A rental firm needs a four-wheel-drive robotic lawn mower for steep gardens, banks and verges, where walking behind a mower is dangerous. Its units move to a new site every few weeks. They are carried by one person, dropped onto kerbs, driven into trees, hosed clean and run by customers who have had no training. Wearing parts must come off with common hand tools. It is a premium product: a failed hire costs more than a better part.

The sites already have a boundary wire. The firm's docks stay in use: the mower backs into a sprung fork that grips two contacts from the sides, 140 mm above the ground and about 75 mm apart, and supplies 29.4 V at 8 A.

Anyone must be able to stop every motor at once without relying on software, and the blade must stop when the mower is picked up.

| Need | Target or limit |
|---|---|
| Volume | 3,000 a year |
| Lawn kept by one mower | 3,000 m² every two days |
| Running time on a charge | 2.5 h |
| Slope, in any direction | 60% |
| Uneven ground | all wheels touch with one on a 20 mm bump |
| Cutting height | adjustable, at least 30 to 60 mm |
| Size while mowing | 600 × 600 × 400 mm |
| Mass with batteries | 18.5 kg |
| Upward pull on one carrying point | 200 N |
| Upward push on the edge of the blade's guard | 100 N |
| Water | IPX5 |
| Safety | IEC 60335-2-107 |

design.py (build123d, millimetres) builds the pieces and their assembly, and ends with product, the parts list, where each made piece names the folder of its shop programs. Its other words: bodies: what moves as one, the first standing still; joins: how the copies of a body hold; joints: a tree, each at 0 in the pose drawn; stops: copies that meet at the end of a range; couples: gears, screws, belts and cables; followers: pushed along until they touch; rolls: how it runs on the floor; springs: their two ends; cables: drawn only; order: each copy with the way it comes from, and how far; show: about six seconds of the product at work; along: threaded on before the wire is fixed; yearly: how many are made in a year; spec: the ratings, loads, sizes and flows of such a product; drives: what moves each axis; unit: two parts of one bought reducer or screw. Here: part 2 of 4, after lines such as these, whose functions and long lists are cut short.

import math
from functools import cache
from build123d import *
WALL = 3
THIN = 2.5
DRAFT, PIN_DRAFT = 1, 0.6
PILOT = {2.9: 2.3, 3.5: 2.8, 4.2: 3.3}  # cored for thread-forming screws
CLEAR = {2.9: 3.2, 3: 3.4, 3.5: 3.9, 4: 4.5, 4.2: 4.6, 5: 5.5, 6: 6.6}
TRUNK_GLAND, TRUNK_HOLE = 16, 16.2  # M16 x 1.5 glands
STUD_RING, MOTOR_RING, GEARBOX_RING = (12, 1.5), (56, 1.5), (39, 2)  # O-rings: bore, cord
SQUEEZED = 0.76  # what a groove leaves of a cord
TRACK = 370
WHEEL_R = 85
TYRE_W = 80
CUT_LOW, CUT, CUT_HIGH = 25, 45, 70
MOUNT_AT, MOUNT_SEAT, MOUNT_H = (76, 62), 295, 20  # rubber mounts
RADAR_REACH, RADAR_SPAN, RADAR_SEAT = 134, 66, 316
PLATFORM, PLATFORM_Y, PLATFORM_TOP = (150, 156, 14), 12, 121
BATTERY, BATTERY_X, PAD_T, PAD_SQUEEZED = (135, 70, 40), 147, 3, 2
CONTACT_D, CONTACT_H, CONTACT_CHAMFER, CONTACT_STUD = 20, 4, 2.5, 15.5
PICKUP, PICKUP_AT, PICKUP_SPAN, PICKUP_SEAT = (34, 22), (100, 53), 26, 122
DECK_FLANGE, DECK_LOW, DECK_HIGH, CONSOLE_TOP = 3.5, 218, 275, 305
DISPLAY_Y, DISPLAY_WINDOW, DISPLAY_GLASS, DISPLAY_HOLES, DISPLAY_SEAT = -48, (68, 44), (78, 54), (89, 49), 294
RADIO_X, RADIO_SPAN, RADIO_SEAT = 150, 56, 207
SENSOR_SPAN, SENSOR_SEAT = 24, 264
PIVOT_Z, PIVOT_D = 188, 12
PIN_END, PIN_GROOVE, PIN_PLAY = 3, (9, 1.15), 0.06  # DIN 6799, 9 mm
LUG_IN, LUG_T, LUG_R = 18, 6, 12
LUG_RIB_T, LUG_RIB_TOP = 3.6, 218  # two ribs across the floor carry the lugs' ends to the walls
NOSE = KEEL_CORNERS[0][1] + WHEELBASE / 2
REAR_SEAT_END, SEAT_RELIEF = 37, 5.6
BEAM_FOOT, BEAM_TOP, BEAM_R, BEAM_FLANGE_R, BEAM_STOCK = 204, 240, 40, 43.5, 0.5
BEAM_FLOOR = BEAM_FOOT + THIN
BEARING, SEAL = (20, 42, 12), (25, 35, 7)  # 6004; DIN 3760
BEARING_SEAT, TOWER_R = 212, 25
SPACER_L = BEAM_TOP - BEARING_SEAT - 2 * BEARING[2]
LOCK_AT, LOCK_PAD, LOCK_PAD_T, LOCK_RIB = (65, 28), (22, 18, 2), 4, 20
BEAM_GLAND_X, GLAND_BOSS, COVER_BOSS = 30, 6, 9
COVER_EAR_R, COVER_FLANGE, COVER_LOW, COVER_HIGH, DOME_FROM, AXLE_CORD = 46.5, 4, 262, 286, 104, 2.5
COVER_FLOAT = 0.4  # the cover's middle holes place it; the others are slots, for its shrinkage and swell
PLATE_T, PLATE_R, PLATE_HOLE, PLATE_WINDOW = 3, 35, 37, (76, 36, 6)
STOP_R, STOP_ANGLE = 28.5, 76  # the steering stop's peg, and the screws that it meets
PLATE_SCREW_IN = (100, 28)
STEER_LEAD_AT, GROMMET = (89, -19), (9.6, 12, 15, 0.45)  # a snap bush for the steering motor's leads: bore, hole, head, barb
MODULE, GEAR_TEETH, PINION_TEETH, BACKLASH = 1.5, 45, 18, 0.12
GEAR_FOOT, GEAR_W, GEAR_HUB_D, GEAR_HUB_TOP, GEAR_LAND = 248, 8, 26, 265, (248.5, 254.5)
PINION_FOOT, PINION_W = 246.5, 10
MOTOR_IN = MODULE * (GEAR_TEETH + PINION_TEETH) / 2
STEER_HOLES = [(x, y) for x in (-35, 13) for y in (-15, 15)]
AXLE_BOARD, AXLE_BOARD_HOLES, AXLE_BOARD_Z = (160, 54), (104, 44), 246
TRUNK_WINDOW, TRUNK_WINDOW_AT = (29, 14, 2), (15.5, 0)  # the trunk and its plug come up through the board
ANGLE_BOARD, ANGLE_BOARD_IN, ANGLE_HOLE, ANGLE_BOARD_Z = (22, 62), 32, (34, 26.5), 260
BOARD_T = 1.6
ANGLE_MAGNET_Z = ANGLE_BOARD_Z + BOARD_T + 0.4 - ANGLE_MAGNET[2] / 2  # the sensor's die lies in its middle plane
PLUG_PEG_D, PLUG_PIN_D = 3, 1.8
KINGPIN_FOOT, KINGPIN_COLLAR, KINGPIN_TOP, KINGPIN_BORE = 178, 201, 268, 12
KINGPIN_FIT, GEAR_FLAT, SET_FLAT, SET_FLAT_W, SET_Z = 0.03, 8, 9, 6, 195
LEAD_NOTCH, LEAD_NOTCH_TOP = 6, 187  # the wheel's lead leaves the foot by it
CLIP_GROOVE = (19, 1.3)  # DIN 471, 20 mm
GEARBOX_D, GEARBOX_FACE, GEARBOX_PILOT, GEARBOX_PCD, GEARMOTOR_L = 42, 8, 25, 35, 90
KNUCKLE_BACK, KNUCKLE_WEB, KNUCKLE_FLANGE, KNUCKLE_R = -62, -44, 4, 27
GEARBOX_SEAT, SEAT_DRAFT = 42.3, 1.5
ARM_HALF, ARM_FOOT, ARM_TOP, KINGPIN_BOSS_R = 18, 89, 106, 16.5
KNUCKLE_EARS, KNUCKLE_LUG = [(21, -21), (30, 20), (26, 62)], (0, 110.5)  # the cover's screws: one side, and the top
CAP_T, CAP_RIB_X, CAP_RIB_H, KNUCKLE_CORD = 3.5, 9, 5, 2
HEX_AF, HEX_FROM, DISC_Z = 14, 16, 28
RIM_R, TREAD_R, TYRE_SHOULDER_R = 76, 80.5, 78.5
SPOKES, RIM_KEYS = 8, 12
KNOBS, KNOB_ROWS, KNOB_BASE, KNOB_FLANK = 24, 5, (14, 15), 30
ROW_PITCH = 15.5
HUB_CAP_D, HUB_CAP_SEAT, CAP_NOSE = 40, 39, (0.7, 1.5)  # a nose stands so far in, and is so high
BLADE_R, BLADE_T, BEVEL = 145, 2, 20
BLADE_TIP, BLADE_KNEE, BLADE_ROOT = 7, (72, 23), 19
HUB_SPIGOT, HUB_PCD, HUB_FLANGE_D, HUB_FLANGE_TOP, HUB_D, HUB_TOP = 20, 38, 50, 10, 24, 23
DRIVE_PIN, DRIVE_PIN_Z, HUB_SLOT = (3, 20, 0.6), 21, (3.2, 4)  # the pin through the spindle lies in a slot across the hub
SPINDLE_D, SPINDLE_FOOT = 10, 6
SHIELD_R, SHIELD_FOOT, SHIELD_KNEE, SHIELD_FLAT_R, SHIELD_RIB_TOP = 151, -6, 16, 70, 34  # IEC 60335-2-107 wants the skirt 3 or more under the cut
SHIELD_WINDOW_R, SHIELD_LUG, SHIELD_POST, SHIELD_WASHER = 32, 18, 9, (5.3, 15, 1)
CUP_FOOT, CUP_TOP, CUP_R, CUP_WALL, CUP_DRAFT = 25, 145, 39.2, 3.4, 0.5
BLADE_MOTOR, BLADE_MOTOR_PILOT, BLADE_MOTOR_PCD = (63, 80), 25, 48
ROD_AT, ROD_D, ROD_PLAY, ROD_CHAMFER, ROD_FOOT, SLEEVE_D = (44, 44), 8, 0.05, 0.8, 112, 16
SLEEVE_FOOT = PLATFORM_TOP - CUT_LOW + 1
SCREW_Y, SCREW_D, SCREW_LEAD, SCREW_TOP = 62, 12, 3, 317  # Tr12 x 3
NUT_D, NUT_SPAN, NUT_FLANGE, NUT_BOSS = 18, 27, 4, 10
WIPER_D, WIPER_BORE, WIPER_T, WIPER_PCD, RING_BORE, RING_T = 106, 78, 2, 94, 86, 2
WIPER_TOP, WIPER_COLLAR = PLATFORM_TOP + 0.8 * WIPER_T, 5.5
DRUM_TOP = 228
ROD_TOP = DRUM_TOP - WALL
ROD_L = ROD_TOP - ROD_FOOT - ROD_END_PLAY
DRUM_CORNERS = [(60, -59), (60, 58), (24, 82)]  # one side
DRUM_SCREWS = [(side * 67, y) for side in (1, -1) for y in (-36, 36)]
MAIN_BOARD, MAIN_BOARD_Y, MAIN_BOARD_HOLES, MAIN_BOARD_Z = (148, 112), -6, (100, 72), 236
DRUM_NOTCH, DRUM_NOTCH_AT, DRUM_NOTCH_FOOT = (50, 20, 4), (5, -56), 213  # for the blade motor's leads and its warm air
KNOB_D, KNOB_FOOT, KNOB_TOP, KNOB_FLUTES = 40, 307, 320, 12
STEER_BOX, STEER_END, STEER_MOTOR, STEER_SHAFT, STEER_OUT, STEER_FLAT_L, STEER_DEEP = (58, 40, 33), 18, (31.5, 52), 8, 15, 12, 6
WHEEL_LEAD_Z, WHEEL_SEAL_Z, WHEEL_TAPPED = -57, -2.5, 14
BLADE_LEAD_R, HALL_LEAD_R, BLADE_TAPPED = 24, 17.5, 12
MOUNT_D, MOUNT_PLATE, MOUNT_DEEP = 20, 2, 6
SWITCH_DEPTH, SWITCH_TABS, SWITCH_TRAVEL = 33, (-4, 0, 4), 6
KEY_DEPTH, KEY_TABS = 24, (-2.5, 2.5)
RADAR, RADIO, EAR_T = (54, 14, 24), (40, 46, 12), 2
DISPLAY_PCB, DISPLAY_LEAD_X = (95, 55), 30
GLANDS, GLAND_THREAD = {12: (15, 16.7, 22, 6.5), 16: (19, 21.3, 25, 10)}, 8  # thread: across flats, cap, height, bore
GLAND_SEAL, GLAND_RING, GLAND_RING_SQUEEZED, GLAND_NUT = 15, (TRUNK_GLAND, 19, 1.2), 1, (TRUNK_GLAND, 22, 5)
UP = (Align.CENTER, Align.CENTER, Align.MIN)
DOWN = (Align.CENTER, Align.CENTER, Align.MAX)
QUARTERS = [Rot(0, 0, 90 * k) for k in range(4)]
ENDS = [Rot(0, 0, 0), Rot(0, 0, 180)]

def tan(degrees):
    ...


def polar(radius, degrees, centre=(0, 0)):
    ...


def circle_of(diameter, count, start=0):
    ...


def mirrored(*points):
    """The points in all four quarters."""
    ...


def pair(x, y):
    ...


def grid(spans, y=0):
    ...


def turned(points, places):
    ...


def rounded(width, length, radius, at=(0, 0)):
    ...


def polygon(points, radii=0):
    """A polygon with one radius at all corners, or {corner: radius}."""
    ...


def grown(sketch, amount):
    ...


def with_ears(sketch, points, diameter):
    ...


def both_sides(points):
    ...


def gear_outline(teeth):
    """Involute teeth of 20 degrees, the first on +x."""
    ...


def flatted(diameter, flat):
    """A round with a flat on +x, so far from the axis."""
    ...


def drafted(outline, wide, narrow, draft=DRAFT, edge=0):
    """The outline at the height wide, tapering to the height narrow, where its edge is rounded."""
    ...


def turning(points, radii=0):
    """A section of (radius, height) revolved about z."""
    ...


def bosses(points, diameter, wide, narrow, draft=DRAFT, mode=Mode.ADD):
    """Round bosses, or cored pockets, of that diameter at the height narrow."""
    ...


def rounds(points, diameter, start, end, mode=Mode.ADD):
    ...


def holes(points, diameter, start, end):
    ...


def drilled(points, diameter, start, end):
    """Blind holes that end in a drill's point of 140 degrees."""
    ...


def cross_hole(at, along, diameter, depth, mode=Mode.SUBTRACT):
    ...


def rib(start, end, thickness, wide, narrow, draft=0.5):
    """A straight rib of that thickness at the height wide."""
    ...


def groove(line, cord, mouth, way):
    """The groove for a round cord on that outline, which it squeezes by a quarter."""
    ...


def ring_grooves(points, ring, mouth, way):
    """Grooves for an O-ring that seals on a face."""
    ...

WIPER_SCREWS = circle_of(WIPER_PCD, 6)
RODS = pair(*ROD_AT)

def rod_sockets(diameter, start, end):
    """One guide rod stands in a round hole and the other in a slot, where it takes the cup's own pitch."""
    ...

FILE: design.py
def make_charging_contact():
    with BuildPart() as contact:
        add(turning([(0, -CONTACT_H), (CONTACT_D / 2 - CONTACT_CHAMFER, -CONTACT_H), (CONTACT_D / 2, CONTACT_CHAMFER - CONTACT_H), (CONTACT_D / 2, 0), (3, 0), (3, CONTACT_STUD - 0.7), (2.3, CONTACT_STUD), (0, CONTACT_STUD)]))
    return contact.part


def board(size, screws, plugs, window=None, hole=3.2):
    with BuildPart() as pcb:
        with BuildSketch():
            RectangleRounded(*size, 2)
            if window:
                add(window, mode=Mode.SUBTRACT)
        extrude(amount=BOARD_T)
        holes(screws, hole, 0, BOARD_T)
        for kind, place in plugs.values():
            if kind in PLUG_PEGS:
                holes(turned(PLUG_PEGS[kind], [place]), PLUG_PEG_D, 0, BOARD_T)
            if kind in PLUG_PINS:
                holes(turned(PLUG_PINS[kind], [place]), PLUG_PIN_D, 0, BOARD_T)
    return pcb.part


ANGLE_BOARD_SCREWS = [(ANGLE_BOARD_IN - ANGLE_HOLE[0], side * ANGLE_HOLE[1]) for side in (1, -1)]


def make_main_board():
    return board(MAIN_BOARD, grid(MAIN_BOARD_HOLES), MAIN_PLUGS)


def make_axle_board():
    return board(AXLE_BOARD, grid(AXLE_BOARD_HOLES), AXLE_PLUGS, rounded(*TRUNK_WINDOW, TRUNK_WINDOW_AT))


def make_angle_board():
    return board(ANGLE_BOARD, ANGLE_BOARD_SCREWS, ANGLE_PLUGS)


def make_pickup_board():
    return board(PICKUP, pair(PICKUP_SPAN / 2, 0), PICKUP_PLUGS)


# The cutting unit

CUP_SCREWS, SHIELD_SCREWS = circle_of(BLADE_MOTOR_PCD, 3, 30), circle_of(BLADE_MOTOR_PCD, 3, 90)
NUT_SCREWS = pair(NUT_SPAN / 2, SCREW_Y)
BLADE_SCREWS = circle_of(HUB_PCD, 4, 45)
MAIN_BOARD_SCREWS = grid(MAIN_BOARD_HOLES, MAIN_BOARD_Y)
CUP_BUSH, FOOT_BUSH, HEAD_BUSH = (8, 10, 10, 15), (6, 8, 6, 12), (8, 10, 7.5, 15)  # bore, seat, length, flange
ROD_SOCKET = CUT_HIGH + CUP_TOP + 1


def drum_body(inset):
    return drafted(grown(polygon(both_sides(DRUM_CORNERS), 12), -inset), PLATFORM_TOP, DRUM_TOP - inset, edge=5 - inset)


def make_drum():
    with BuildPart() as drum:
        add(drum_body(0))
        add(drafted(rounded(2 * DRUM_SCREWS[0][0] + 11, 2 * DRUM_SCREWS[1][1] + 14, 6), PLATFORM_TOP, PLATFORM_TOP + WALL))
        add(drum_body(WALL), mode=Mode.SUBTRACT)
        holes(DRUM_SCREWS, CLEAR[4.2], PLATFORM_TOP, PLATFORM_TOP + WALL)
        bosses(RODS, ROD_D + 5.5, ROD_TOP + 1, ROD_SOCKET)
        rod_sockets(ROD_D + 0.05, ROD_SOCKET, ROD_TOP)
        bosses([(0, SCREW_Y)], HEAD_BUSH[1] + 5, ROD_TOP + 1, ROD_TOP + HEAD_BUSH[2] - 1)
        holes([(0, SCREW_Y)], HEAD_BUSH[1], ROD_TOP, MAIN_BOARD_Z)
        bosses(MAIN_BOARD_SCREWS, 6, ROD_TOP + 1, MAIN_BOARD_Z)
        holes(MAIN_BOARD_SCREWS, PILOT[2.9], ROD_TOP, MAIN_BOARD_Z)
        add(drafted(rounded(*DRUM_NOTCH, DRUM_NOTCH_AT), DRUM_TOP, DRUM_NOTCH_FOOT, 3), mode=Mode.SUBTRACT)
    return drum.part


def cup_room():
    foot, top, radius = CUP_FOOT + WALL, CUP_TOP, CUP_R - CUP_WALL
    return turning([(0, foot), (radius, foot), (radius + (top - foot) * tan(DRAFT), top), (0, top)], {1: 1.5})


def cup_casting():
    """The motor cup as it leaves the die. It spreads the motor's heat, and the blade's draught washes its floor."""
    x, y = ROD_AT
    ears = polygon(both_sides([(CUP_R - 2, 0), (x + 10, y - 6), (x + 10, y + 8), (NUT_SPAN / 2 + 6, SCREW_Y + 14)]), {1: 8, 2: 8, 3: 8, 4: 8, 5: 8, 6: 8})
    with BuildPart() as cup:
        add(turning([(0, CUP_FOOT), (CUP_R, CUP_FOOT), (CUP_R + (CUP_TOP - CUP_FOOT) * tan(CUP_DRAFT), CUP_TOP), (0, CUP_TOP)], {1: 3}))
        add(drafted(with_ears(ears, [(0, 0)], 2 * CUP_R + 8), CUP_TOP, CUP_TOP - THIN, 3))
        bosses(RODS, SLEEVE_D - 1.5, CUP_TOP - 1, SLEEVE_FOOT)
        for rod in RODS:
            add(rib(polar(CUP_R - 2, math.degrees(math.atan2(rod[1], rod[0]))), rod, 3.6, CUP_TOP - 1, SLEEVE_FOOT + 14, 1.5))
        bosses([(0, SCREW_Y)], NUT_D + 5.5, CUP_TOP - 1, CUP_TOP - NUT_BOSS, 2)
        bosses(NUT_SCREWS, 6.5, CUP_TOP - 1, CUP_TOP - NUT_BOSS, 2)
        add(rib((0, CUP_R - 2), (0, SCREW_Y), 3, CUP_TOP - 1, CUP_TOP - NUT_BOSS + 0.5, 3))  # takes the knob's thrust at the ends of the travel
        bosses(SHIELD_SCREWS, SHIELD_POST, CUP_FOOT + 1, CUP_FOOT - THIN, 3)  # the shield's washers are screwed down onto these
        add(cup_room(), mode=Mode.SUBTRACT)
        bosses(RODS, CUP_BUSH[1] - 3.4, CUP_TOP, SLEEVE_FOOT, 1.8, Mode.SUBTRACT)
        bosses([(0, SCREW_Y)], NUT_D + 0.3, CUP_TOP, CUP_TOP - NUT_BOSS, 3, Mode.SUBTRACT)
        bosses([(0, 0)], BLADE_MOTOR_PILOT + 0.2, CUP_FOOT + WALL, CUP_FOOT, 6, Mode.SUBTRACT)
        ring_grooves([(0, 0)], MOTOR_RING, CUP_FOOT + WALL, -1)  # outside the screws
    return cup.part


def make_motor_cup():
    with BuildPart() as cup:
        add(cup_casting())
        holes(RODS, CUP_BUSH[1], SLEEVE_FOOT, CUP_TOP)  # reamed for a bush at either end
        holes(NUT_SCREWS, 3, CUP_TOP - NUT_BOSS, CUP_TOP)
        holes(CUP_SCREWS + SHIELD_SCREWS, CLEAR[5], CUP_FOOT - THIN, CUP_FOOT + WALL)
    return cup.part


def shield_body(inset):
    top = CUP_FOOT - inset
    return turning([(0, SHIELD_FOOT), (SHIELD_R - inset, SHIELD_FOOT), (SHIELD_R - inset - 0.6, SHIELD_KNEE - inset), (SHIELD_FLAT_R, top), (0, top)], {2: 6 - inset})


def make_blade_shield():
    collar = CUP_R + 0.3
    with BuildSketch() as window:  # bares the cup's floor, but for a lug at each screw
        Circle(SHIELD_WINDOW_R)
        with PolarLocations(SHIELD_WINDOW_R, len(SHIELD_SCREWS), 90):
            SlotCenterToCenter(2 * SHIELD_WINDOW_R - BLADE_MOTOR_PCD, SHIELD_LUG, mode=Mode.SUBTRACT)
        fillet(window.vertices().filter_by(lambda corner: Vector(corner).length > SHIELD_WINDOW_R - 0.1 and corner.X < SHIELD_WINDOW_R - 0.1), 3)
    with BuildPart() as shield:
        add(shield_body(0))
        for angle in range(0, 360, 30):
            add(rib(polar(collar + 1, angle), polar(SHIELD_R - 12, angle), 1.8, SHIELD_KNEE - 1, SHIELD_RIB_TOP))
        add(turning([(collar + 2, SHIELD_RIB_TOP), (SHIELD_R - 11, SHIELD_KNEE + 3), (SHIELD_R - 11, SHIELD_RIB_TOP + 1), (collar + 2, SHIELD_RIB_TOP + 1)]), mode=Mode.SUBTRACT)
        add(turning([(collar, CUP_FOOT - 1), (collar + 2, CUP_FOOT - 1), (collar + 1.8, SHIELD_RIB_TOP), (collar + 0.2, SHIELD_RIB_TOP)]))  # round the cup's foot
        add(shield_body(THIN), mode=Mode.SUBTRACT)
        extrude(window.sketch, amount=CUP_FOOT, mode=Mode.SUBTRACT)
        holes(SHIELD_SCREWS, SHIELD_POST + 0.6, SHIELD_KNEE, CUP_FOOT)
    return shield.part


def flat_ring(outside, bore, thickness, hole):
    with BuildPart() as ring:
        Cylinder(outside / 2, thickness, align=UP)
        holes([(0, 0)], bore, 0, thickness)
        holes(WIPER_SCREWS, hole, 0, thickness)
    return ring.part


def make_cup_wiper():
    return flat_ring(WIPER_D, WIPER_BORE, WIPER_T, WIPER_COLLAR + 0.2)


def make_wiper_ring():
    return flat_ring(WIPER_D, RING_BORE, RING_T, CLEAR[3.5])


def make_guide_rod():
    with BuildPart() as rod:
        Cylinder((ROD_D - ROD_PLAY) / 2, ROD_L, align=UP)
        chamfer(rod.edges().filter_by(GeomType.CIRCLE), ROD_CHAMFER)
    return rod.part


def blade_outline():
    point = [(BLADE_KNEE[0], -BLADE_KNEE[1]), (BLADE_R - 0.2, -BLADE_TIP), (BLADE_R - 0.2, BLADE_TIP), BLADE_KNEE, (BLADE_ROOT, BLADE_ROOT)]
    return polygon(turned(point, QUARTERS), {corner: 20 for corner in range(4, 20, 5)})


def cutting_edges():
    """Both edges of each point, with the metal on their left, drawn on to where the bevel runs out."""
    tip, knee = Vector(BLADE_R - 0.2, BLADE_TIP), Vector(*BLADE_KNEE)
    way = (knee - tip).normalized()
    out, end = tip - way * 4, knee + way * 24
    edges = [[(out.X, out.Y), (end.X, end.Y)], [(end.X, -end.Y), (out.X, -out.Y)]]
    return [turned(edge, [quarter]) for quarter in QUARTERS for edge in edges]


def make_blade():
    with BuildPart() as blade:
        extrude(blade_outline(), amount=BLADE_T)
        holes([(0, 0)], HUB_SPIGOT + 0.2, 0, BLADE_T)
        holes(BLADE_SCREWS, CLEAR[5], 0, BLADE_T)
        for start, end in cutting_edges():
            run = Vector(*end) - Vector(*start)
            with BuildSketch(Plane((*start, 0), (-run.Y, run.X, 0), run)):
                Polygon((-1, -tan(BEVEL)), (7, 7 * tan(BEVEL)), (-1, 7 * tan(BEVEL)), align=None)
            extrude(amount=run.length, mode=Mode.SUBTRACT)
    return blade.part


HUB_SECTION = [(0, 0.2), (HUB_SPIGOT / 2 - 0.4, 0.2), (HUB_SPIGOT / 2, 0.6), (HUB_SPIGOT / 2, BLADE_T), (HUB_FLANGE_D / 2 - 0.5, BLADE_T), (HUB_FLANGE_D / 2, BLADE_T + 0.5),
               (HUB_FLANGE_D / 2, HUB_FLANGE_TOP - 0.5), (HUB_FLANGE_D / 2 - 0.5, HUB_FLANGE_TOP), (HUB_D / 2, HUB_FLANGE_TOP), (HUB_D / 2, HUB_TOP - 0.5), (HUB_D / 2 - 0.5, HUB_TOP), (0, HUB_TOP)]


def make_blade_hub():
    with BuildPart() as hub:
        add(turning(HUB_SECTION))
        add(turning([(0, SPINDLE_FOOT), (SPINDLE_D / 2, SPINDLE_FOOT), (SPINDLE_D / 2, HUB_TOP - 0.5), (SPINDLE_D / 2 + 0.5, HUB_TOP), (0, HUB_TOP)]), mode=Mode.SUBTRACT)
        holes([(0, 0)], CLEAR[5], 0, SPINDLE_FOOT)
        holes(BLADE_SCREWS, 5, BLADE_T, HUB_FLANGE_TOP)
        with Locations((0, 0, HUB_TOP)):
            Box(HUB_D, *HUB_SLOT, align=DOWN, mode=Mode.SUBTRACT)
    return hub.part


def make_height_knob():
    with BuildSketch() as grip:
        Circle(KNOB_D / 2)
        with PolarLocations(KNOB_D / 2 + 2.2, KNOB_FLUTES, 180 / KNOB_FLUTES):
            Circle(3.2, mode=Mode.SUBTRACT)
    with BuildPart() as knob:
        add(drafted(grip.sketch, KNOB_FOOT, KNOB_TOP))
        bosses([(0, 0)], KNOB_D - 7, KNOB_FOOT, SCREW_TOP, mode=Mode.SUBTRACT)
        bosses([(0, 0)], 12.5, SCREW_TOP + 1, KNOB_FOOT)
        add(drafted(flatted(8.24, 3.14), KNOB_FOOT, SCREW_TOP, PIN_DRAFT), mode=Mode.SUBTRACT)
        holes([(0, 0)], CLEAR[4], SCREW_TOP, KNOB_TOP)
        for k in range(KNOB_FLUTES):  # a tick for each quarter of a millimetre
            add(rib(polar(13 if k % 4 else 9, 360 * k / KNOB_FLUTES), polar(18, 360 * k / KNOB_FLUTES), 1.2, KNOB_TOP + 0.1, KNOB_TOP - 0.4, 10), mode=Mode.SUBTRACT)
    return knob.part


# The axles

KINGPINS = pair(TRACK / 2, 0)
AXLE_ENDS = [end * Pos(TRACK / 2, 0) for end in ENDS]  # +x outboard
COVER_SCREWS = mirrored((0, COVER_EAR_R), (100, COVER_EAR_R), polar(COVER_EAR_R, 45, KINGPINS[0]))
TOWER_SCREWS = turned([polar(STOP_R, angle) for angle in (0, STOP_ANGLE, -STOP_ANGLE)], AXLE_ENDS)
PLATE_SCREWS = TOWER_SCREWS + mirrored(PLATE_SCREW_IN)
STEER_SHAFTS = pair(TRACK / 2 - MOTOR_IN, 0)
STEER_SCREWS = turned([(x - MOTOR_IN, y) for x, y in STEER_HOLES], AXLE_ENDS)
ANGLE_POSTS = turned([(-ANGLE_HOLE[0], side * ANGLE_HOLE[1]) for side in (1, -1)], AXLE_ENDS)
GROMMETS = turned([STEER_LEAD_AT], ENDS)
PIVOT_BUSH = (PIVOT_D, 14, 9, 20)
TAPPED_DEEP, LOCK_DEEP = 13, 15
STANDOFFS, STANDOFF_D = ANGLE_POSTS + grid(AXLE_BOARD_HOLES), 4.2


def slot(radius):
    with BuildSketch() as outline:
        SlotCenterToCenter(TRACK, 2 * radius)
    return outline.sketch


def beam_body(inset):
    return drafted(slot(BEAM_R - inset), BEAM_TOP + BEAM_STOCK, BEAM_FOOT + inset, 1.5, 4 - inset)


@cache
def beam_casting():
    """The axle beam as it leaves the die."""
    top, floor = BEAM_TOP + BEAM_STOCK, BEAM_FLOOR - 1
    with BuildPart() as beam:
        add(beam_body(0))
        add(drafted(with_ears(slot(BEAM_FLANGE_R), COVER_SCREWS, 10), top, BEAM_TOP - WALL, 3))
        bosses(COVER_SCREWS, 8, top - 1, BEAM_TOP - COVER_BOSS, 2)
        add(beam_body(THIN), mode=Mode.SUBTRACT)
        bosses(KINGPINS, 2 * TOWER_R, floor, top, 1.5)
        bosses(PLATE_SCREWS, 8, floor, top, 1.5)
        for x, y in mirrored(PLATE_SCREW_IN):
            add(rib((x, y), (x, math.copysign(BEAM_R - 2, y)), 3.6, floor, BEAM_TOP - 4, 1.5))
        for x in (LUG_R, -LUG_R):
            add(rib((x, 2 - BEAM_R), (x, BEAM_R - 2), LUG_RIB_T, floor, LUG_RIB_TOP, 1.5))
        bosses(pair(*LOCK_AT), 10, floor, BEAM_FOOT + LOCK_DEEP + WALL, 2)
        bosses([(BEAM_GLAND_X, 0)], TRUNK_GLAND + 7, floor, BEAM_FOOT + GLAND_BOSS, 3)
        for side in (1, -1):  # pivot lugs
            with BuildPart(mode=Mode.PRIVATE) as lug:
                add(drafted(rounded(2 * LUG_R + 4, LUG_T + 0.5, 1, (0, side * (LUG_IN + LUG_T / 2))), floor, PIVOT_Z - LUG_R - 1))
                with BuildSketch(Plane.XZ):
                    with Locations((0, PIVOT_Z)):
                        Circle(LUG_R)
                    Polygon((-LUG_R, PIVOT_Z), (LUG_R, PIVOT_Z), (LUG_R + 1, floor), (-LUG_R - 1, floor), align=None)
                extrude(amount=BEAM_R, both=True, mode=Mode.INTERSECT)
            add(lug.part)
        bosses(KINGPINS, BEARING[1] - 2, top, BEARING_SEAT + BEAM_STOCK, 1.5, Mode.SUBTRACT)
        bosses(KINGPINS, SEAL[1] - 1.4, BEAM_FOOT, BEARING_SEAT + BEAM_STOCK, 3, Mode.SUBTRACT)
        bosses(pair(*LOCK_AT), 3, BEAM_FOOT, BEAM_FOOT + LOCK_DEEP - 2, 2, Mode.SUBTRACT)
        bosses([(BEAM_GLAND_X, 0)], TRUNK_GLAND - 3, BEAM_FOOT, BEAM_FOOT + GLAND_BOSS, 4, Mode.SUBTRACT)
    return beam.part


def make_axle_beam():
    with BuildPart() as beam:
        add(beam_casting())
        split(bisect_by=Plane.XY.offset(BEAM_TOP), keep=Keep.BOTTOM)
        with Locations(*KINGPINS):
            add(turning([(0, BEAM_FOOT), (SEAL[1] / 2, BEAM_FOOT), (SEAL[1] / 2, BEARING_SEAT), (BEARING[1] / 2, BEARING_SEAT), (BEARING[1] / 2, BEAM_TOP - 0.6), (BEARING[1] / 2 + 0.6, BEAM_TOP), (0, BEAM_TOP)]), mode=Mode.SUBTRACT)
        holes(COVER_SCREWS, 4, BEAM_TOP - COVER_BOSS, BEAM_TOP)
        drilled(PLATE_SCREWS, 4, BEAM_TOP, BEAM_TOP - TAPPED_DEEP)
        drilled(pair(*LOCK_AT), 5, BEAM_FOOT, BEAM_FOOT + LOCK_DEEP)
        holes([(BEAM_GLAND_X, 0)], TRUNK_GLAND, BEAM_FOOT, BEAM_FOOT + GLAND_BOSS)
        cross_hole((0, -BEAM_R, PIVOT_Z), (0, 1, 0), PIVOT_BUSH[1], 2 * BEAM_R)
    return beam.part


AXLE_CORD_R = BEAM_R + 0.5


@cache
def axle_cover_body(inset):
    radius = BEAM_R - 0.5 - inset
    with BuildSketch() as end:
        with Locations((TRACK / 2, 0)):
            Circle(radius)
        add(polygon([(DOME_FROM + inset, -radius), (TRACK / 2, -radius), (TRACK / 2, radius), (DOME_FROM + inset, radius)], {0: 16 - inset, 3: 16 - inset}))
    with BuildPart() as body:
        add(drafted(polygon(both_sides([(TRACK / 2 - 20, -radius), (TRACK / 2 - 20, radius)])), BEAM_TOP, COVER_LOW - inset, 1.5))
        fillet(body.edges().group_by(Axis.Z)[-1].filter_by(Axis.X), 11 - inset)
        with Locations(*ENDS):
            add(drafted(end.sketch, BEAM_TOP, COVER_HIGH - inset, 1.5, 11 - inset))
    return body.part


def make_axle_cover():
    with BuildPart() as cover:
        add(axle_cover_body(0))
        add(drafted(with_ears(slot(BEAM_FLANGE_R + 0.5), COVER_SCREWS, 10), BEAM_TOP, BEAM_TOP + COVER_FLANGE))
        add(axle_cover_body(THIN), mode=Mode.SUBTRACT)
        add(groove(slot(AXLE_CORD_R), AXLE_CORD, BEAM_TOP, 1), mode=Mode.SUBTRACT)
        holes([(x, y) for x, y in COVER_SCREWS if x == 0], CLEAR[4], BEAM_TOP, BEAM_TOP + COVER_FLANGE)
        with BuildSketch(Plane.XY.offset(BEAM_TOP)):
            with Locations(*[(x, y) for x, y in COVER_SCREWS if x != 0]):
                SlotCenterToCenter(2 * COVER_FLOAT, CLEAR[4])
        extrude(amount=COVER_FLANGE, mode=Mode.SUBTRACT)
    return cover.part


def make_drive_plate():
    with BuildPart() as plate:
        with BuildSketch():
            add(slot(PLATE_R))
            RectangleRounded(*PLATE_WINDOW, mode=Mode.SUBTRACT)
        extrude(amount=PLATE_T)
        holes(KINGPINS, PLATE_HOLE, 0, PLATE_T)  # it holds the upper bearing's outer ring
        holes(STEER_SHAFTS, 13.2, 0, PLATE_T)
        holes(GROMMETS, GROMMET[1], 0, PLATE_T)
        holes(PLATE_SCREWS + STEER_SCREWS, CLEAR[4], 0, PLATE_T)
        holes(STANDOFFS, STANDOFF_D, 0, PLATE_T)
    return plate.part


PIN_L = REAR_SEAT_END - NOSE + 0.4 + 2 * (PIN_END + PIN_GROOVE[1])
PIN_FROM = NOSE - 0.2 - PIN_GROOVE[1] - PIN_END
PIN_GROOVES = (PIN_END, PIN_L - PIN_END - PIN_GROOVE[1])


def make_pivot_pin():
    with BuildPart() as pin:
        Cylinder((PIVOT_D - PIN_PLAY) / 2, PIN_L, align=UP)
        chamfer(pin.edges().filter_by(GeomType.CIRCLE), 1)
        for z in PIN_GROOVES:
            holes([(0, 0)], PIVOT_D, z, z + PIN_GROOVE[1])
            rounds([(0, 0)], PIN_GROOVE[0], z, z + PIN_GROOVE[1])
    return pin.part


def kingpin_section():
    """Outside, from foot to top."""
    r, collar, clip = BEARING[0] / 2, SEAL[0] / 2, CLIP_GROOVE[0] / 2
    seat = r + KINGPIN_FIT / 2
    return [(seat - 0.5, KINGPIN_FOOT), (seat, KINGPIN_FOOT + 1), (seat, KINGPIN_COLLAR), (collar, KINGPIN_COLLAR), (collar, BEARING_SEAT - 1), (collar - 0.5, BEARING_SEAT), (r, BEARING_SEAT),
            (r, GEAR_HUB_TOP), (clip, GEAR_HUB_TOP), (clip, GEAR_HUB_TOP + CLIP_GROOVE[1]), (r, GEAR_HUB_TOP + CLIP_GROOVE[1]), (r, KINGPIN_TOP - 0.5), (r - 0.5, KINGPIN_TOP)]


def make_kingpin():
    bore = KINGPIN_BORE / 2
    with BuildPart() as pin:
        add(turning([(bore, KINGPIN_FOOT + 1), (bore + 1, KINGPIN_FOOT), *kingpin_section(), (bore + 1, KINGPIN_TOP), (bore, KINGPIN_TOP - 1)]))
        with Locations((GEAR_FLAT, 0, BEAM_TOP)):
            Box(5, 20, KINGPIN_TOP - BEAM_TOP, align=(Align.MIN, Align.CENTER, Align.MIN), mode=Mode.SUBTRACT)
        with Locations((SET_FLAT, 0, SET_Z)):
            Box(5, 20, SET_FLAT_W, align=(Align.MIN, Align.CENTER, Align.CENTER), mode=Mode.SUBTRACT)
        with BuildSketch(Plane.YZ):
            with Locations((0, KINGPIN_FOOT)):
                SlotOverall(2 * (LEAD_NOTCH_TOP - KINGPIN_FOOT), LEAD_NOTCH, rotation=90)
        extrude(amount=-BEARING[0], mode=Mode.SUBTRACT)
    return pin.part


OUTER_SPACER, INNER_SPACER = (37, BEARING[1] - 0.2), (BEARING[0] + 1, 26)  # bore, outside


def make_bearing_spacer():
    return make_ring(*OUTER_SPACER, SPACER_L)


def make_inner_spacer():
    return make_ring(*INNER_SPACER, SPACER_L)


def make_steering_gear():
    top, rim = GEAR_FOOT + GEAR_W, STOP_R + 1.5
    bore = lambda play: flatted(BEARING[0] + 2 * play, GEAR_FLAT + play)
    with BuildPart() as gear:
        with BuildSketch(Plane.XY.offset(GEAR_FOOT)):
            add(gear_outline(GEAR_TEETH))
        extrude(amount=GEAR_W)
        bosses([(0, 0)], 2 * rim, GEAR_FOOT, top - WALL, mode=Mode.SUBTRACT)
        bosses([(0, 0)], GEAR_HUB_D - 0.5, top - 1, BEAM_TOP)
        bosses([(0, 0)], GEAR_HUB_D + 2, top, ANGLE_MAGNET_Z)  # the ring magnet lies on this
        bosses([(0, 0)], GEAR_HUB_D - 0.2, ANGLE_MAGNET_Z, GEAR_HUB_TOP, 0.5)
        for angle in range(0, 360, 60):
            add(rib(polar(GEAR_HUB_D / 2 - 1, angle), polar(rim + 1, angle), 2, top - 1, GEAR_FOOT + 0.5))
        bosses([(-STOP_R, 0)], 5.5, top - 1, BEAM_TOP + PLATE_T + 1)  # meets a screw head just past the range
        add(rib((-0.7 - STOP_R, -8), (-0.7 - STOP_R, 8), THIN, top - 1, GEAR_FOOT + 0.2))  # and is braced by this
        add(drafted(bore(0.04), *GEAR_LAND, 0), mode=Mode.SUBTRACT)
        for mouth, end in zip((BEAM_TOP, GEAR_HUB_TOP), GEAR_LAND):  # a pin from either side, so that the flat bears on the land near its middle
            add(drafted(bore(0.045 + abs(mouth - end) * tan(PIN_DRAFT)), mouth, end, PIN_DRAFT), mode=Mode.SUBTRACT)
    return gear.part


def pinion_bore():
    return flatted(STEER_SHAFT - 0.04, STEER_SHAFT / 2 - 1)


def make_steering_pinion():
    with BuildPart() as pinion:
        with BuildSketch():
            add(gear_outline(PINION_TEETH))
            add(pinion_bore(), mode=Mode.SUBTRACT)
        extrude(amount=PINION_W)
    return pinion.part


# Knuckles and wheels

BOSS_TOP = KINGPIN_COLLAR - WHEEL_R
CHANNEL_FOOT, CHANNEL_TOP = ARM_FOOT + WALL, ARM_TOP - WALL
GEARBOX_SCREWS = circle_of(GEARBOX_PCD, 4, 45)
KNUCKLE_FRONT = GEARBOX_FACE + KNUCKLE_FLANGE
KNUCKLE_TAPPED = 10
KNUCKLE_SCREWS = [*both_sides(KNUCKLE_EARS), KNUCKLE_LUG]
SEAT_FLOOR = KINGPIN_FOOT - WHEEL_R - 0.5


@cache
def knuckle_outline(more=0):
    """The knuckle's open back: the motor's tube, and the arm that rises from it."""
    with BuildSketch() as outline:
        with BuildLine():
            waist = polar(KNUCKLE_R, 6)
            Polyline(waist, (ARM_HALF, ARM_TOP), (-ARM_HALF, ARM_TOP), (-waist[0], waist[1]))
            ThreePointArc((-waist[0], waist[1]), (0, -KNUCKLE_R), waist)
        make_face()
        fillet(outline.vertices().group_by(Axis.Y)[-1], 4.5)
    return grown(outline.sketch, more)


def knuckle_room():
    """What the core forms."""
    channel = (CHANNEL_FOOT + CHANNEL_TOP) / 2
    with BuildPart() as room:
        add(drafted(rounded(2 * ARM_HALF - 2 * WALL - 1.4, CHANNEL_TOP - CHANNEL_FOOT - 0.3, 2.5, (0, channel)), KNUCKLE_BACK, -7, 1.2))
        cross_hole((0, ARM_TOP, 0), (0, -1, 0), BEARING[0] + 8, ARM_TOP - ARM_FOOT)  # the kingpin's seat goes on down to the channel's floor
        bosses([(0, channel)], LEAD_NOTCH + 2, -15, -6, 3)  # for the wheel's lead
        add(drafted(knuckle_outline(-WALL), KNUCKLE_BACK, KNUCKLE_WEB - WALL, 2))
        bosses([(0, 0)], GEARBOX_SEAT, KNUCKLE_BACK, GEARBOX_FACE, SEAT_DRAFT)  # its draft leads the O-ring in
        bosses([(0, 0)], GEARBOX_PILOT - 1.2, GEARBOX_FACE, GEARBOX_FACE + 1.2, 45)  # leads the pilot in
    return room.part


def seat_core():
    """The slide's pin, which cores the kingpin's seat down to the channel's floor."""
    with BuildPart() as pin:
        with Locations(Plane.ZX):
            bosses([(0, 0)], BEARING[0] - 2.2, BOSS_TOP, SEAT_FLOOR + 0.5, 2)
    return pin.part


@cache
def knuckle_casting():
    """The knuckle as it leaves the die."""
    with BuildPart() as arm:  # reaches over the tyre to the kingpin
        add(drafted(rounded(2 * ARM_HALF - 0.2, ARM_TOP - ARM_FOOT - 0.2, 4.4, (0, (ARM_FOOT + ARM_TOP) / 2)), KNUCKLE_BACK, KINGPIN_BOSS_R + 1, 0.8))
        with BuildSketch(Plane.XZ.offset(-ARM_FOOT + 1)):
            Circle(KINGPIN_BOSS_R)
            Rectangle(4 * ARM_HALF, -KNUCKLE_BACK, align=(Align.CENTER, Align.MAX))
        extrude(amount=-(ARM_TOP - ARM_FOOT + 2), mode=Mode.INTERSECT)
    with BuildPart() as lug:  # for the cover's top screw; the slide forms it
        with Locations(Plane.ZX):
            add(drafted(rounded(2 * KNUCKLE_TAPPED + 8, 9.6, 2, (KNUCKLE_BACK, 0)), ARM_TOP - 2, KNUCKLE_LUG[1] + 4.3, 3, 1.2))
        split(bisect_by=Plane.XY.offset(KNUCKLE_BACK))
    with BuildPart() as knuckle:
        add(drafted(knuckle_outline(), KNUCKLE_BACK, KNUCKLE_WEB, 1.5, 2))
        bosses([(0, 0)], 2 * KNUCKLE_R - 5.6, KNUCKLE_BACK, KNUCKLE_FRONT, SEAT_DRAFT)
        bosses(both_sides(KNUCKLE_EARS), 8.6, KNUCKLE_BACK, KNUCKLE_BACK + KNUCKLE_TAPPED + 3.5, 2)
        for x, y in both_sides(KNUCKLE_EARS[1:]):
            add(rib((x - math.copysign(7, x), y), (x, y), 7, KNUCKLE_BACK, KNUCKLE_BACK + KNUCKLE_TAPPED + 3, 2))
        add(arm.part)
        add(lug.part)
        with Locations(Plane.ZX):
            bosses([(0, 0)], 2 * KINGPIN_BOSS_R - 1.4, ARM_TOP - 7, BOSS_TOP, 1.5)
        add(knuckle_room(), mode=Mode.SUBTRACT)
        add(seat_core(), mode=Mode.SUBTRACT)
        bosses([(0, 0)], GEARBOX_PILOT - 1.2, KNUCKLE_FRONT, GEARBOX_FACE + 1.2, 4, Mode.SUBTRACT)
    return knuckle.part

def make_knuckle():
    with BuildPart() as knuckle:
        add(knuckle_casting())
        cross_hole((0, BOSS_TOP, 0), (0, -1, 0), BEARING[0], BOSS_TOP - SEAT_FLOOR)
        with Locations(Plane.ZX):
            bosses([(0, 0)], BEARING[0], BOSS_TOP, BOSS_TOP - 0.5, 45, Mode.SUBTRACT)
        cross_hole((0, SET_Z - WHEEL_R, 0), (0, 0, 1), 4, KINGPIN_BOSS_R)
        holes([(0, 0)], GEARBOX_PILOT, GEARBOX_FACE, KNUCKLE_FRONT)
        holes(GEARBOX_SCREWS, CLEAR[4], GEARBOX_FACE, KNUCKLE_FRONT)
        drilled(KNUCKLE_SCREWS, 3, KNUCKLE_BACK, KNUCKLE_BACK + KNUCKLE_TAPPED)
    return knuckle.part


MOTOR_BACK = GEARBOX_FACE - GEARMOTOR_L
KNUCKLE_CORD_IN = 1.5


def motor_dome(inset):
    with BuildSketch() as outline:
        Circle(GEARBOX_D / 2 + 3.8 - inset)
    return drafted(outline.sketch, KNUCKLE_BACK, MOTOR_BACK - 2 - THIN + inset, edge=5 - inset)


def make_knuckle_cover():
    with BuildPart() as cover:
        add(drafted(with_ears(knuckle_outline(1.2), KNUCKLE_SCREWS, 9), KNUCKLE_BACK, KNUCKLE_BACK - CAP_T))
        add(motor_dome(0))
        add(motor_dome(THIN), mode=Mode.SUBTRACT)
        for x in (CAP_RIB_X, -CAP_RIB_X):  # they keep it flat on the cord between the screws
            add(rib((x, GEARBOX_D / 2 + 2), (x, CHANNEL_TOP - 3), 2.2, KNUCKLE_BACK - 1, KNUCKLE_BACK + CAP_RIB_H))
        add(groove(knuckle_outline(-KNUCKLE_CORD_IN), KNUCKLE_CORD, KNUCKLE_BACK, -1), mode=Mode.SUBTRACT)
        holes(KNUCKLE_SCREWS, CLEAR[3], KNUCKLE_BACK - CAP_T, KNUCKLE_BACK)
    return cover.part


def hexagon(across):
    with BuildSketch() as outline:
        RegularPolygon(across / 2, 6, major_radius=False)
    return outline.sketch


@cache
def rim_body():
    """The rim as a solid, with the keys that drive the tyre."""
    half = TYRE_W / 2
    with BuildPart() as body:
        bosses([(0, 0)], 2 * RIM_R - 1.4, -half, half, 0.5)
        for angle in range(0, 360, 360 // RIM_KEYS):
            add(rib(polar(RIM_R - 2, angle), polar(RIM_R + 1.3, angle), 4, -half, half - 14))
    return body.part


def nose_window():
    return drafted(rounded(3.6, 6.6, 0.4, (HUB_CAP_D / 2 - 1.4, 0)), DISC_Z, HUB_CAP_SEAT - CAP_NOSE[1])


def make_rim():
    half, face = TYRE_W / 2, DISC_Z + WALL
    with BuildPart() as rim:
        add(rim_body())
        bosses([(0, 0)], 2 * (RIM_R - 0.6 - THIN), -half, DISC_Z, 0.5, Mode.SUBTRACT)
        bosses([(0, 0)], 2 * (RIM_R - 0.8 - THIN), half, face, mode=Mode.SUBTRACT)
        bosses([(0, 0)], HEX_AF + 7.5, face - 1, HEX_FROM)
        bosses([(0, 0)], HUB_CAP_D + 4, face - 1, HUB_CAP_SEAT)
        for angle in range(0, 360, 360 // SPOKES):
            add(rib(polar(HUB_CAP_D / 2 + 1, angle), polar(RIM_R - 2, angle), 2.2, face - 1, HUB_CAP_SEAT - 1))
            add(rib(polar(HEX_AF / 2 + 3, angle + 180 / SPOKES), polar(RIM_R - 2, angle + 180 / SPOKES), 2.2, face - 1, HEX_FROM + 4))
        bosses([(0, 0)], HUB_CAP_D - 0.2, HUB_CAP_SEAT, face, mode=Mode.SUBTRACT)
        add(rib(polar(HUB_CAP_D / 2 - 2, 180 / SPOKES), polar(HUB_CAP_D / 2 + 4, 180 / SPOKES), 6, HUB_CAP_SEAT + 0.1, HUB_CAP_SEAT - 1.2, 3), mode=Mode.SUBTRACT)  # to lever the cap off
        with Locations(*QUARTERS):  # noses for the hub cap's bead, each over a window
            add(drafted(rounded(2, 5.6, 0.4, (HUB_CAP_D / 2 - CAP_NOSE[0] + 1, 0)), HUB_CAP_SEAT - CAP_NOSE[1], HUB_CAP_SEAT, 3))
            add(nose_window(), mode=Mode.SUBTRACT)
        add(drafted(hexagon(HEX_AF + 0.1), HEX_FROM, DISC_Z, 0), mode=Mode.SUBTRACT)
        holes([(0, 0)], CLEAR[6], DISC_Z, face)
    return rim.part


def tyre_body(more):
    half, crown, shoulder = TYRE_W / 2, TREAD_R + more, TYRE_SHOULDER_R + more
    return turning([(0, -half), (shoulder, -half), (crown, 16 - half), (crown, half - 16), (shoulder, half), (0, half)], {2: 30, 3: 30})


def tyre_tread():
    """The tyre as a solid disc."""
    sunk = 2.4
    spread = 2 * sunk * tan(KNOB_FLANK)
    knob = drafted(polygon(both_sides([(KNOB_BASE[0] / 2 + spread / 2 - 0.8, -KNOB_BASE[1] / 2 - spread / 2), (KNOB_BASE[0] / 2 + spread / 2 - 0.8, KNOB_BASE[1] / 2 + spread / 2)])), TREAD_R - sunk, WHEEL_R + 0.5, KNOB_FLANK)
    places = [Rot(0, 0, 360 * (k + row % 2 / 2) / KNOBS) * Pos(0, 0, ROW_PITCH * (row - KNOB_ROWS // 2)) * Rot(0, 90, 0) for row in range(KNOB_ROWS) for k in range(KNOBS)]
    with BuildPart() as tyre:
        add(tyre_body(0))
        with Locations(*places):
            add(knob)
        add(tyre_body(WHEEL_R - TREAD_R), mode=Mode.INTERSECT)
    return tyre.part


def make_tyre():
    with BuildPart() as tyre:
        add(tyre_tread())
        add(rim_body(), mode=Mode.SUBTRACT)
    return tyre.part


def make_hub_cap():
    r, seat, catch = HUB_CAP_D / 2 - CAP_NOSE[0] - 0.05, HUB_CAP_SEAT, HUB_CAP_SEAT - CAP_NOSE[1] - 0.05
    bead = [(r - 0.4, seat - 7), (r + 0.5, catch - 1.2), (r + 0.5, catch), (r, catch)]
    with BuildPart() as cap:
        add(turning([(r - 1.4, seat - 7), *bead, (r, seat), (r + 2.8, seat), (r + 2.7, seat + 1.8), (0, seat + 3), (0, seat + 1), (r - 1.5, seat - 0.1)]))
    return cap.part


# Bought parts

HEADS = {("TAPPING", 2.9): (5.5, 2.4), ("TAPPING", 3.5): (6.6, 2.9), ("TAPPING", 4.2): (8, 3.5), ("ISO7045", 3): (5.6, 2.4),
         ("ISO7380", 4): (7.6, 2.2), ("ISO7380", 5): (9.5, 2.75), ("ISO7380", 6): (10.5, 3.3), ("ISO4762", 4): (7, 4)}


def block(size, at, mode=Mode.ADD):
    """A box that stands on that point."""
    with Locations(at):
        Box(*size, align=UP, mode=mode)


def hexagon_prism(across, start, end, mode=Mode.ADD):
    add(drafted(hexagon(across), start, end, 0), mode=mode)


@cache
def make_screw(kind, d, length):
    head, high = HEADS[kind, d]
    tip = [(0.1 * d, -length), (d / 2, 0.8 * d - length)] if kind == "TAPPING" else [(0.38 * d, -length), (d / 2, 0.12 * d - length)]
    edge, crown = {"ISO4762": (0.9, 0.45), "ISO7380": (0.15, 0.21)}.get(kind, (0.5, 0.31))
    with BuildPart() as screw:
        with BuildSketch(Plane.XZ):
            with BuildLine():
                Polyline((crown * head, high), (0, high), (0, -length), *tip, (d / 2, 0), (head / 2, 0), (head / 2, edge * high))
                RadiusArc((head / 2, edge * high), (crown * head, high), -0.6 * head)
            make_face()
        revolve(axis=Axis.Z)
        if kind in ("ISO4762", "ISO7380"):
            hexagon_prism(0.6 * d, 0.4 * high, high, Mode.SUBTRACT)
        else:
            with Locations((0, 0, high)), PolarLocations(0, 2, angular_range=180):
                Box(0.5 * head, 0.12 * head, 0.6 * high, align=DOWN, mode=Mode.SUBTRACT)
    return screw.part


def make_set_screw(d, length):
    with BuildPart() as screw:
        add(turning([(0, -length), (0.38 * d, -length), (d / 2, 0.12 * d - length), (d / 2, 0), (0, 0)]))
        hexagon_prism(d / 2, -0.4 * length, 0, Mode.SUBTRACT)
    return screw.part


@cache
def make_nut(d, across, high):
    with BuildPart() as nut:
        hexagon_prism(across, 0, high)
        holes([(0, 0)], d, 0, high)
    return nut.part


@cache
def make_ring(bore, outside, high):
    """A washer, spacer, standoff, bearing ring or ring magnet."""
    with BuildPart() as ring:
        Cylinder(outside / 2, high, align=UP)
        Cylinder(bore / 2, high, align=UP, mode=Mode.SUBTRACT)
    return ring.part


def make_magnet():
    with BuildPart() as magnet:
        Cylinder(3, 3, align=UP)
    return magnet.part


def make_o_ring(bore, cord):
    with BuildPart() as ring:
        Torus((bore + cord) / 2, cord / 2)
    return ring.part


def make_cord_ring(line, cord):
    path = line.faces()[0].outer_wire()
    with BuildPart() as ring:
        with BuildSketch(Plane(path @ 0, z_dir=path % 0)):
            Circle(cord / 2)
        sweep(path=path)
    return ring.part


@cache
def make_bush(bore, seat, length, flange):
    with BuildPart() as bush:
        add(turning([(bore / 2, 1 - length), (seat / 2 - 0.4, 1 - length), (seat / 2, 1.8 - length), (seat / 2, 0), (flange / 2, 0), (flange / 2, 1), (bore / 2 + 0.3, 1), (bore / 2, 0.7)]))
    return bush.part


def make_shaft_seal(shaft, outside, width):
    r, room = shaft / 2, (outside - shaft) / 2
    case = [(0.93, 0), (1, 0.1), (1, 0.9), (0.93, 1), (0.76, 1), (0.72, 0.95), (0.72, 0.28)]
    lip = [(0.3, 0.28), (0.25, 0.42), (0.38, 0.62), (0.36, 0.88), (0.23, 0.95), (0, 0.72), (0.205, 0.28), (0.22, 0)]
    with BuildPart() as seal:
        add(turning([(r + a * room, b * width) for a, b in case] + [(r + a * width, b * width) for a, b in lip]))
    return seal.part


def make_circlip():
    inner, lug, width, gap = CLIP_GROOVE[0] / 2, 4, 2.6, 3.6
    with BuildPart() as ring:
        with BuildSketch():
            with Locations((0, 0.2 * width)):
                Circle(inner + 0.8 * width)
            Rectangle(gap + 2 * lug, 2 * inner, align=(Align.CENTER, Align.MAX))
            Circle(inner + lug, mode=Mode.INTERSECT)
            Circle(inner, mode=Mode.SUBTRACT)
            Rectangle(gap, 2 * inner, align=(Align.CENTER, Align.MAX), mode=Mode.SUBTRACT)
            with Locations(*pair((gap + lug) / 2, -inner - 1.4)):
                Circle(1, mode=Mode.SUBTRACT)
        extrude(amount=1.2)
    return ring.part


def make_e_clip():
    with BuildPart() as clip:
        with BuildSketch():
            Circle(9.25)
            Circle(PIN_GROOVE[0] / 2, mode=Mode.SUBTRACT)
            Rectangle(10, 7.6, align=(Align.MIN, Align.CENTER), mode=Mode.SUBTRACT)
        extrude(amount=1.1)
    return clip.part


def make_spring_pin(diameter, length, wall):
    with BuildPart() as pin:
        Cylinder(diameter / 2, length, align=UP)
        chamfer(pin.edges().filter_by(GeomType.CIRCLE), wall / 2)
        holes([(0, 0)], diameter - 2 * wall, 0, length)
        block((0.6 * wall, diameter, length), (0, -diameter / 2, 0), Mode.SUBTRACT)
    return pin.part


def make_grommet(bore, hole, head, barb):
    r, top = hole / 2 - 0.05, PLATE_T + 1.5
    section = [(bore / 2, -4), (r - 0.3, -4), (hole / 2 + barb, -0.6), (hole / 2 + barb, -0.1), (r, -0.1), (r, PLATE_T), (head / 2, PLATE_T), (head / 2, top), (bore / 2, top)]
    with BuildPart() as bush:
        add(turning(section, {7: 0.6, 8: 0.6}))
        block((3, head, top + 4), (0, head / 2, -4), Mode.SUBTRACT)  # the slit lets it spring in
    return bush.part


@cache
def make_gland(thread, ring=0):
    across, cap, high, bore = GLANDS[thread]
    with BuildPart() as gland:
        add(turning([(0, -GLAND_THREAD), (thread / 2, -GLAND_THREAD), (thread / 2, 5.5), (cap / 2, 5.5), (cap / 2, high - 6), (thread / 2, high), (0, high)]))
        hexagon_prism(across, ring, ring + 3.5)
        holes([(0, 0)], bore, -GLAND_THREAD, high)
    return gland.part


def make_tight_gland(cables, diameter):
    """An M16 gland with its seal closed on these cables."""
    high, bore = GLANDS[TRUNK_GLAND][2:]
    with BuildPart() as gland:
        add(make_gland(TRUNK_GLAND, GLAND_RING_SQUEEZED))
        rounds([(0, 0)], bore, high - GLAND_SEAL, high)
        holes(cables, diameter, high - GLAND_SEAL, high)
    return gland.part


def make_breather():
    with BuildPart() as vent:
        add(turning([(0, -10), (6, -10), (6, 3), (7.9, 3), (7.9, 6.5), (6.5, 7.6), (0, 7.6)]))
        hexagon_prism(16, 0, 3)
        holes([(0, 0)], 6, -10, 4)
    return vent.part


def make_mount_plate():
    with BuildPart() as plate:
        Cylinder(MOUNT_D / 2 - 0.3, MOUNT_PLATE, align=UP)
        rounds([(0, 0)], 9.4, 0, MOUNT_DEEP + 1)
        holes([(0, 0)], 6, 0, MOUNT_DEEP)
    return plate.part


def make_mount_rubber():
    with BuildPart() as rubber:
        rounds([(0, 0)], MOUNT_D, MOUNT_PLATE, MOUNT_H - MOUNT_PLATE)
        holes([(0, 0)], 9.4, 0, MOUNT_DEEP + 1)
        holes([(0, 0)], 9.4, MOUNT_H - MOUNT_DEEP - 1, MOUNT_H)
    return rubber.part


STEER_BACK = STEER_END - STEER_BOX[0] - STEER_MOTOR[1]
STEER_AXIS_Z, STEER_TAG_Y, STEER_TAG_L = -STEER_BOX[2] / 2, 10.4, 8


def make_steering_gearbox():
    with BuildPart() as gearbox:
        add(drafted(rounded(*STEER_BOX[:2], 3, (STEER_END - STEER_BOX[0] / 2, 0)), -STEER_BOX[2], 0, 0))
        rounds([(0, 0)], 13, 0, 1)
        holes([(0, 0)], STEER_SHAFT + 0.1, -STEER_BOX[2], 1)
        holes(STEER_HOLES, 4, -STEER_DEEP, 0)
    return gearbox.part


def make_steering_motor():
    with BuildPart() as motor:
        cross_hole((STEER_BACK, 0, STEER_AXIS_Z), (1, 0, 0), *STEER_MOTOR, Mode.ADD)
        fillet(motor.faces().sort_by(Axis.X)[0].edges(), 1.5)
        cross_hole((STEER_BACK, 0, STEER_AXIS_Z), (-1, 0, 0), 12.6, 2.4, Mode.ADD)  # the rear bearing
    return motor.part


def make_steering_tags():
    with BuildPart() as tags:
        with Locations(*[(STEER_BACK - STEER_TAG_L / 2, y, STEER_AXIS_Z) for y in (STEER_TAG_Y, -STEER_TAG_Y)]):
            Box(STEER_TAG_L, 0.5, 2.8)
    return tags.part


def make_steering_shaft():
    with BuildPart() as shaft:
        rounds([(0, 0)], STEER_SHAFT, -STEER_BOX[2], STEER_OUT)
        chamfer(shaft.edges().filter_by(GeomType.CIRCLE), 0.4)
        block((STEER_SHAFT, STEER_SHAFT, STEER_FLAT_L), (STEER_SHAFT - 1, 0, STEER_OUT - STEER_FLAT_L), Mode.SUBTRACT)
    return shaft.part


WHEEL_LEAD_Y = GEARBOX_D / 2 + 4


def make_wheel_motor():
    r, pilot, half = GEARBOX_D / 2, GEARBOX_PILOT / 2 - 0.02, 0.65 * GEARBOX_RING[1]
    seal = GEARBOX_SEAT / 2 + (GEARBOX_FACE - WHEEL_SEAL_Z) * tan(SEAT_DRAFT) - SQUEEZED * GEARBOX_RING[1]  # the O-ring lies behind the screws
    with BuildPart() as case:
        add(turning([(0, MOTOR_BACK), (r - 1, MOTOR_BACK), (r, MOTOR_BACK + 1), (r, WHEEL_SEAL_Z - half), (seal, WHEEL_SEAL_Z - half), (seal, WHEEL_SEAL_Z + half), (r, WHEEL_SEAL_Z + half),
                     (r, GEARBOX_FACE), (pilot, GEARBOX_FACE), (pilot, KNUCKLE_FRONT), (0, KNUCKLE_FRONT)]))
        block((12, 10, 8), (0, WHEEL_LEAD_Y - 5, WHEEL_LEAD_Z - 4))  # its socket
        holes([(0, 0)], 12.1, -12, KNUCKLE_FRONT)
        holes(GEARBOX_SCREWS, 4, 0, GEARBOX_FACE)
    return case.part


def make_wheel_shaft():
    with BuildPart() as shaft:
        rounds([(0, 0)], 12, -11.9, HEX_FROM)
        hexagon_prism(HEX_AF, KNUCKLE_FRONT + 0.2, DISC_Z)
        holes([(0, 0)], 6, DISC_Z - WHEEL_TAPPED, DISC_Z)
    return shaft.part


BLADE_MOTOR_FACE = CUP_FOOT + WALL
BLADE_MOTOR_TOP = BLADE_MOTOR_FACE + BLADE_MOTOR[1]
SPINDLE_TAPPED = 12


def make_blade_motor():
    with BuildPart() as case:
        rounds([(0, 0)], BLADE_MOTOR[0], BLADE_MOTOR_FACE, BLADE_MOTOR_TOP)
        chamfer(case.edges().filter_by(GeomType.CIRCLE), 1)
        rounds([(0, 0)], BLADE_MOTOR_PILOT, CUP_FOOT + 0.5, BLADE_MOTOR_FACE)
        block((14, 10, 7), (BLADE_LEAD_R - 2, 5, BLADE_MOTOR_TOP))  # where its leads leave
        holes([(0, 0)], SPINDLE_D + 0.1, CUP_FOOT, BLADE_MOTOR_TOP - 4)
        holes(CUP_SCREWS + SHIELD_SCREWS, 5, BLADE_MOTOR_FACE, BLADE_MOTOR_FACE + BLADE_TAPPED)
    return case.part


def make_blade_spindle():
    with BuildPart() as shaft:
        rounds([(0, 0)], SPINDLE_D - 0.02, SPINDLE_FOOT, BLADE_MOTOR_TOP - 4.1)
        cross_hole((-SPINDLE_D / 2, 0, DRIVE_PIN_Z), (1, 0, 0), DRIVE_PIN[0], SPINDLE_D)
        holes([(0, 0)], 5, SPINDLE_FOOT, SPINDLE_FOOT + SPINDLE_TAPPED)
    return shaft.part


NUT_L, SCREW_TAPPED = 14, 10


def make_lead_screw():
    foot, head = PLATFORM_TOP + 1, ROD_TOP - 1.2
    with BuildPart() as screw:
        rounds([(0, 0)], FOOT_BUSH[0] - 0.04, ROD_FOOT + 2, foot)
        rounds([(0, 0)], SCREW_D, foot, head)
        rounds([(0, 0)], HEAD_BUSH[0] - 0.04, head, SCREW_TOP)
        block((4, SCREW_D, SCREW_TOP - KNOB_FOOT), (5, 0, KNOB_FOOT), Mode.SUBTRACT)
        holes([(0, 0)], 4, SCREW_TOP - SCREW_TAPPED, SCREW_TOP)
    return screw.part


def make_lead_nut():
    with BuildPart() as nut:
        with BuildSketch():
            SlotOverall(NUT_SPAN + 8, NUT_D)
        extrude(amount=NUT_FLANGE)
        rounds([(0, 0)], NUT_D, NUT_FLANGE - NUT_L, 0)
        holes([(0, 0)], SCREW_D + 0.1, NUT_FLANGE - NUT_L, NUT_FLANGE)
        holes(pair(NUT_SPAN / 2, 0), CLEAR[3], 0, NUT_FLANGE)
    return nut.part


def make_stop_switch():
    with BuildPart() as body:
        add(turning([(0, 7 - SWITCH_DEPTH), (7, 7 - SWITCH_DEPTH), (7, -15), (8, -15), (8, 0), (9, 0), (9, 1.2), (8.2, 2), (0, 2)]))
        for x in SWITCH_TABS:
            block((0.5, 2.8, 7), (x, 0, -SWITCH_DEPTH))
        holes([(0, 0)], 12.2, -0.6 - SWITCH_TRAVEL, 2)
    return body.part


def make_switch_plunger():
    with BuildPart() as plunger:
        rounds([(0, 0)], 12, -0.5, 2 + SWITCH_TRAVEL)
        fillet(plunger.edges().sort_by(Axis.Z)[-1], 0.25)
    return plunger.part


def make_key_switch():
    with BuildPart() as body:
        add(turning([(0, 6 - KEY_DEPTH), (6, 6 - KEY_DEPTH), (6, 0), (7.5, 0), (7.5, 2), (6.5, 3), (0, 3)]))
        for x in KEY_TABS:
            block((0.5, 2.8, 6), (x, 0, -KEY_DEPTH))
        holes([(0, 0)], 8.1, -12, 3)
    return body.part


def make_service_key():
    with BuildPart() as key:
        rounds([(0, 0)], 8, -11.9, 3.2)
        with BuildSketch(Plane.XZ):
            with Locations((0, 9.5)):
                RectangleRounded(16, 13, 4)
        extrude(amount=1, both=True)
    return key.part


def make_display():
    glass = CONSOLE_TOP - WALL - 1 - DISPLAY_SEAT
    with BuildPart() as display:
        add(drafted(rounded(*DISPLAY_PCB, 2), -BOARD_T, 0, 0))
        block((*DISPLAY_GLASS, glass), (0, 0, 0))
        block((12, 6, 7), (DISPLAY_LEAD_X, 0, -BOARD_T - 7))  # its socket
        holes(grid(DISPLAY_HOLES), CLEAR[2.9], -BOARD_T, 0)
    return display.part


def eared_module(size, screws, rise=0):
    """A potted module that hangs by two ears, and stands so far above them."""
    with BuildPart() as module:
        add(drafted(rounded(*size[:2], 2), -size[2], rise, 0))
        with BuildSketch():
            SlotCenterPoint((0, 0), screws[0], 9)
        extrude(amount=-EAR_T)
        holes(screws, CLEAR[2.9], -EAR_T, 0)
    return module.part


def make_radar():
    return eared_module(RADAR, pair(RADAR_SPAN / 2, 0))


def make_radio():
    return eared_module(RADIO, mirrored((0, RADIO_SPAN / 2)))


HALL_SENSOR = (14, 16, 8)


def make_hall_sensor():
    return eared_module(HALL_SENSOR, mirrored((0, SENSOR_SPAN / 2)), DECK_HIGH - WALL - SENSOR_SEAT - 0.5)


def make_battery():
    with BuildPart() as pack:
        Box(*BATTERY, align=UP)
        fillet(pack.edges(), 3)
    return pack.part


TERMINAL_AT, TERMINAL_H, TERMINAL_T = 10, 16, 0.8


def make_ring_terminal():
    with BuildPart() as terminal:
        rounds([(0, 0)], 12, 0, TERMINAL_T)
        block((TERMINAL_AT, 3.4, TERMINAL_T), (TERMINAL_AT / 2, 0, 0))
        rounds([(TERMINAL_AT, 0)], 4.9, 0, TERMINAL_H)
        holes([(TERMINAL_AT, 0)], 3.4, TERMINAL_H - 6, TERMINAL_H)
        holes([(0, 0)], 6.4, 0, TERMINAL_T)
    return terminal.part


TAG_AT, TAG_H, TAG_T = 4.5, 7.65, 0.3


def make_solder_tag():
    with BuildPart() as tag:
        rounds([(0, 0)], 5.5, 0, TAG_T)
        block((TAG_AT, 3, TAG_T), (TAG_AT / 2, 0, 0))
        block((TAG_T, 3, TAG_H), (TAG_AT, 0, 0))
        holes([(0, 0)], 3.2, 0, TAG_T)
    return tag.part


# A header with its latching plug: (header, plug, lying). A lying one has its mouth at the origin, toward +y.
# On a board, sockets of one kind have one pin-out.
XH_PITCH = 2.5  # JST XH: ways, lying
XH_PLUGS = {"Steering plug": (2, True), "Key plug": (2, False), "Sensor plug": (3, True), "Upright sensor plug": (3, False), "Signal plug": (4, True), "Upright signal plug": (4, False),
            "Stop plug": (5, False), "Hall plug": (6, True)}
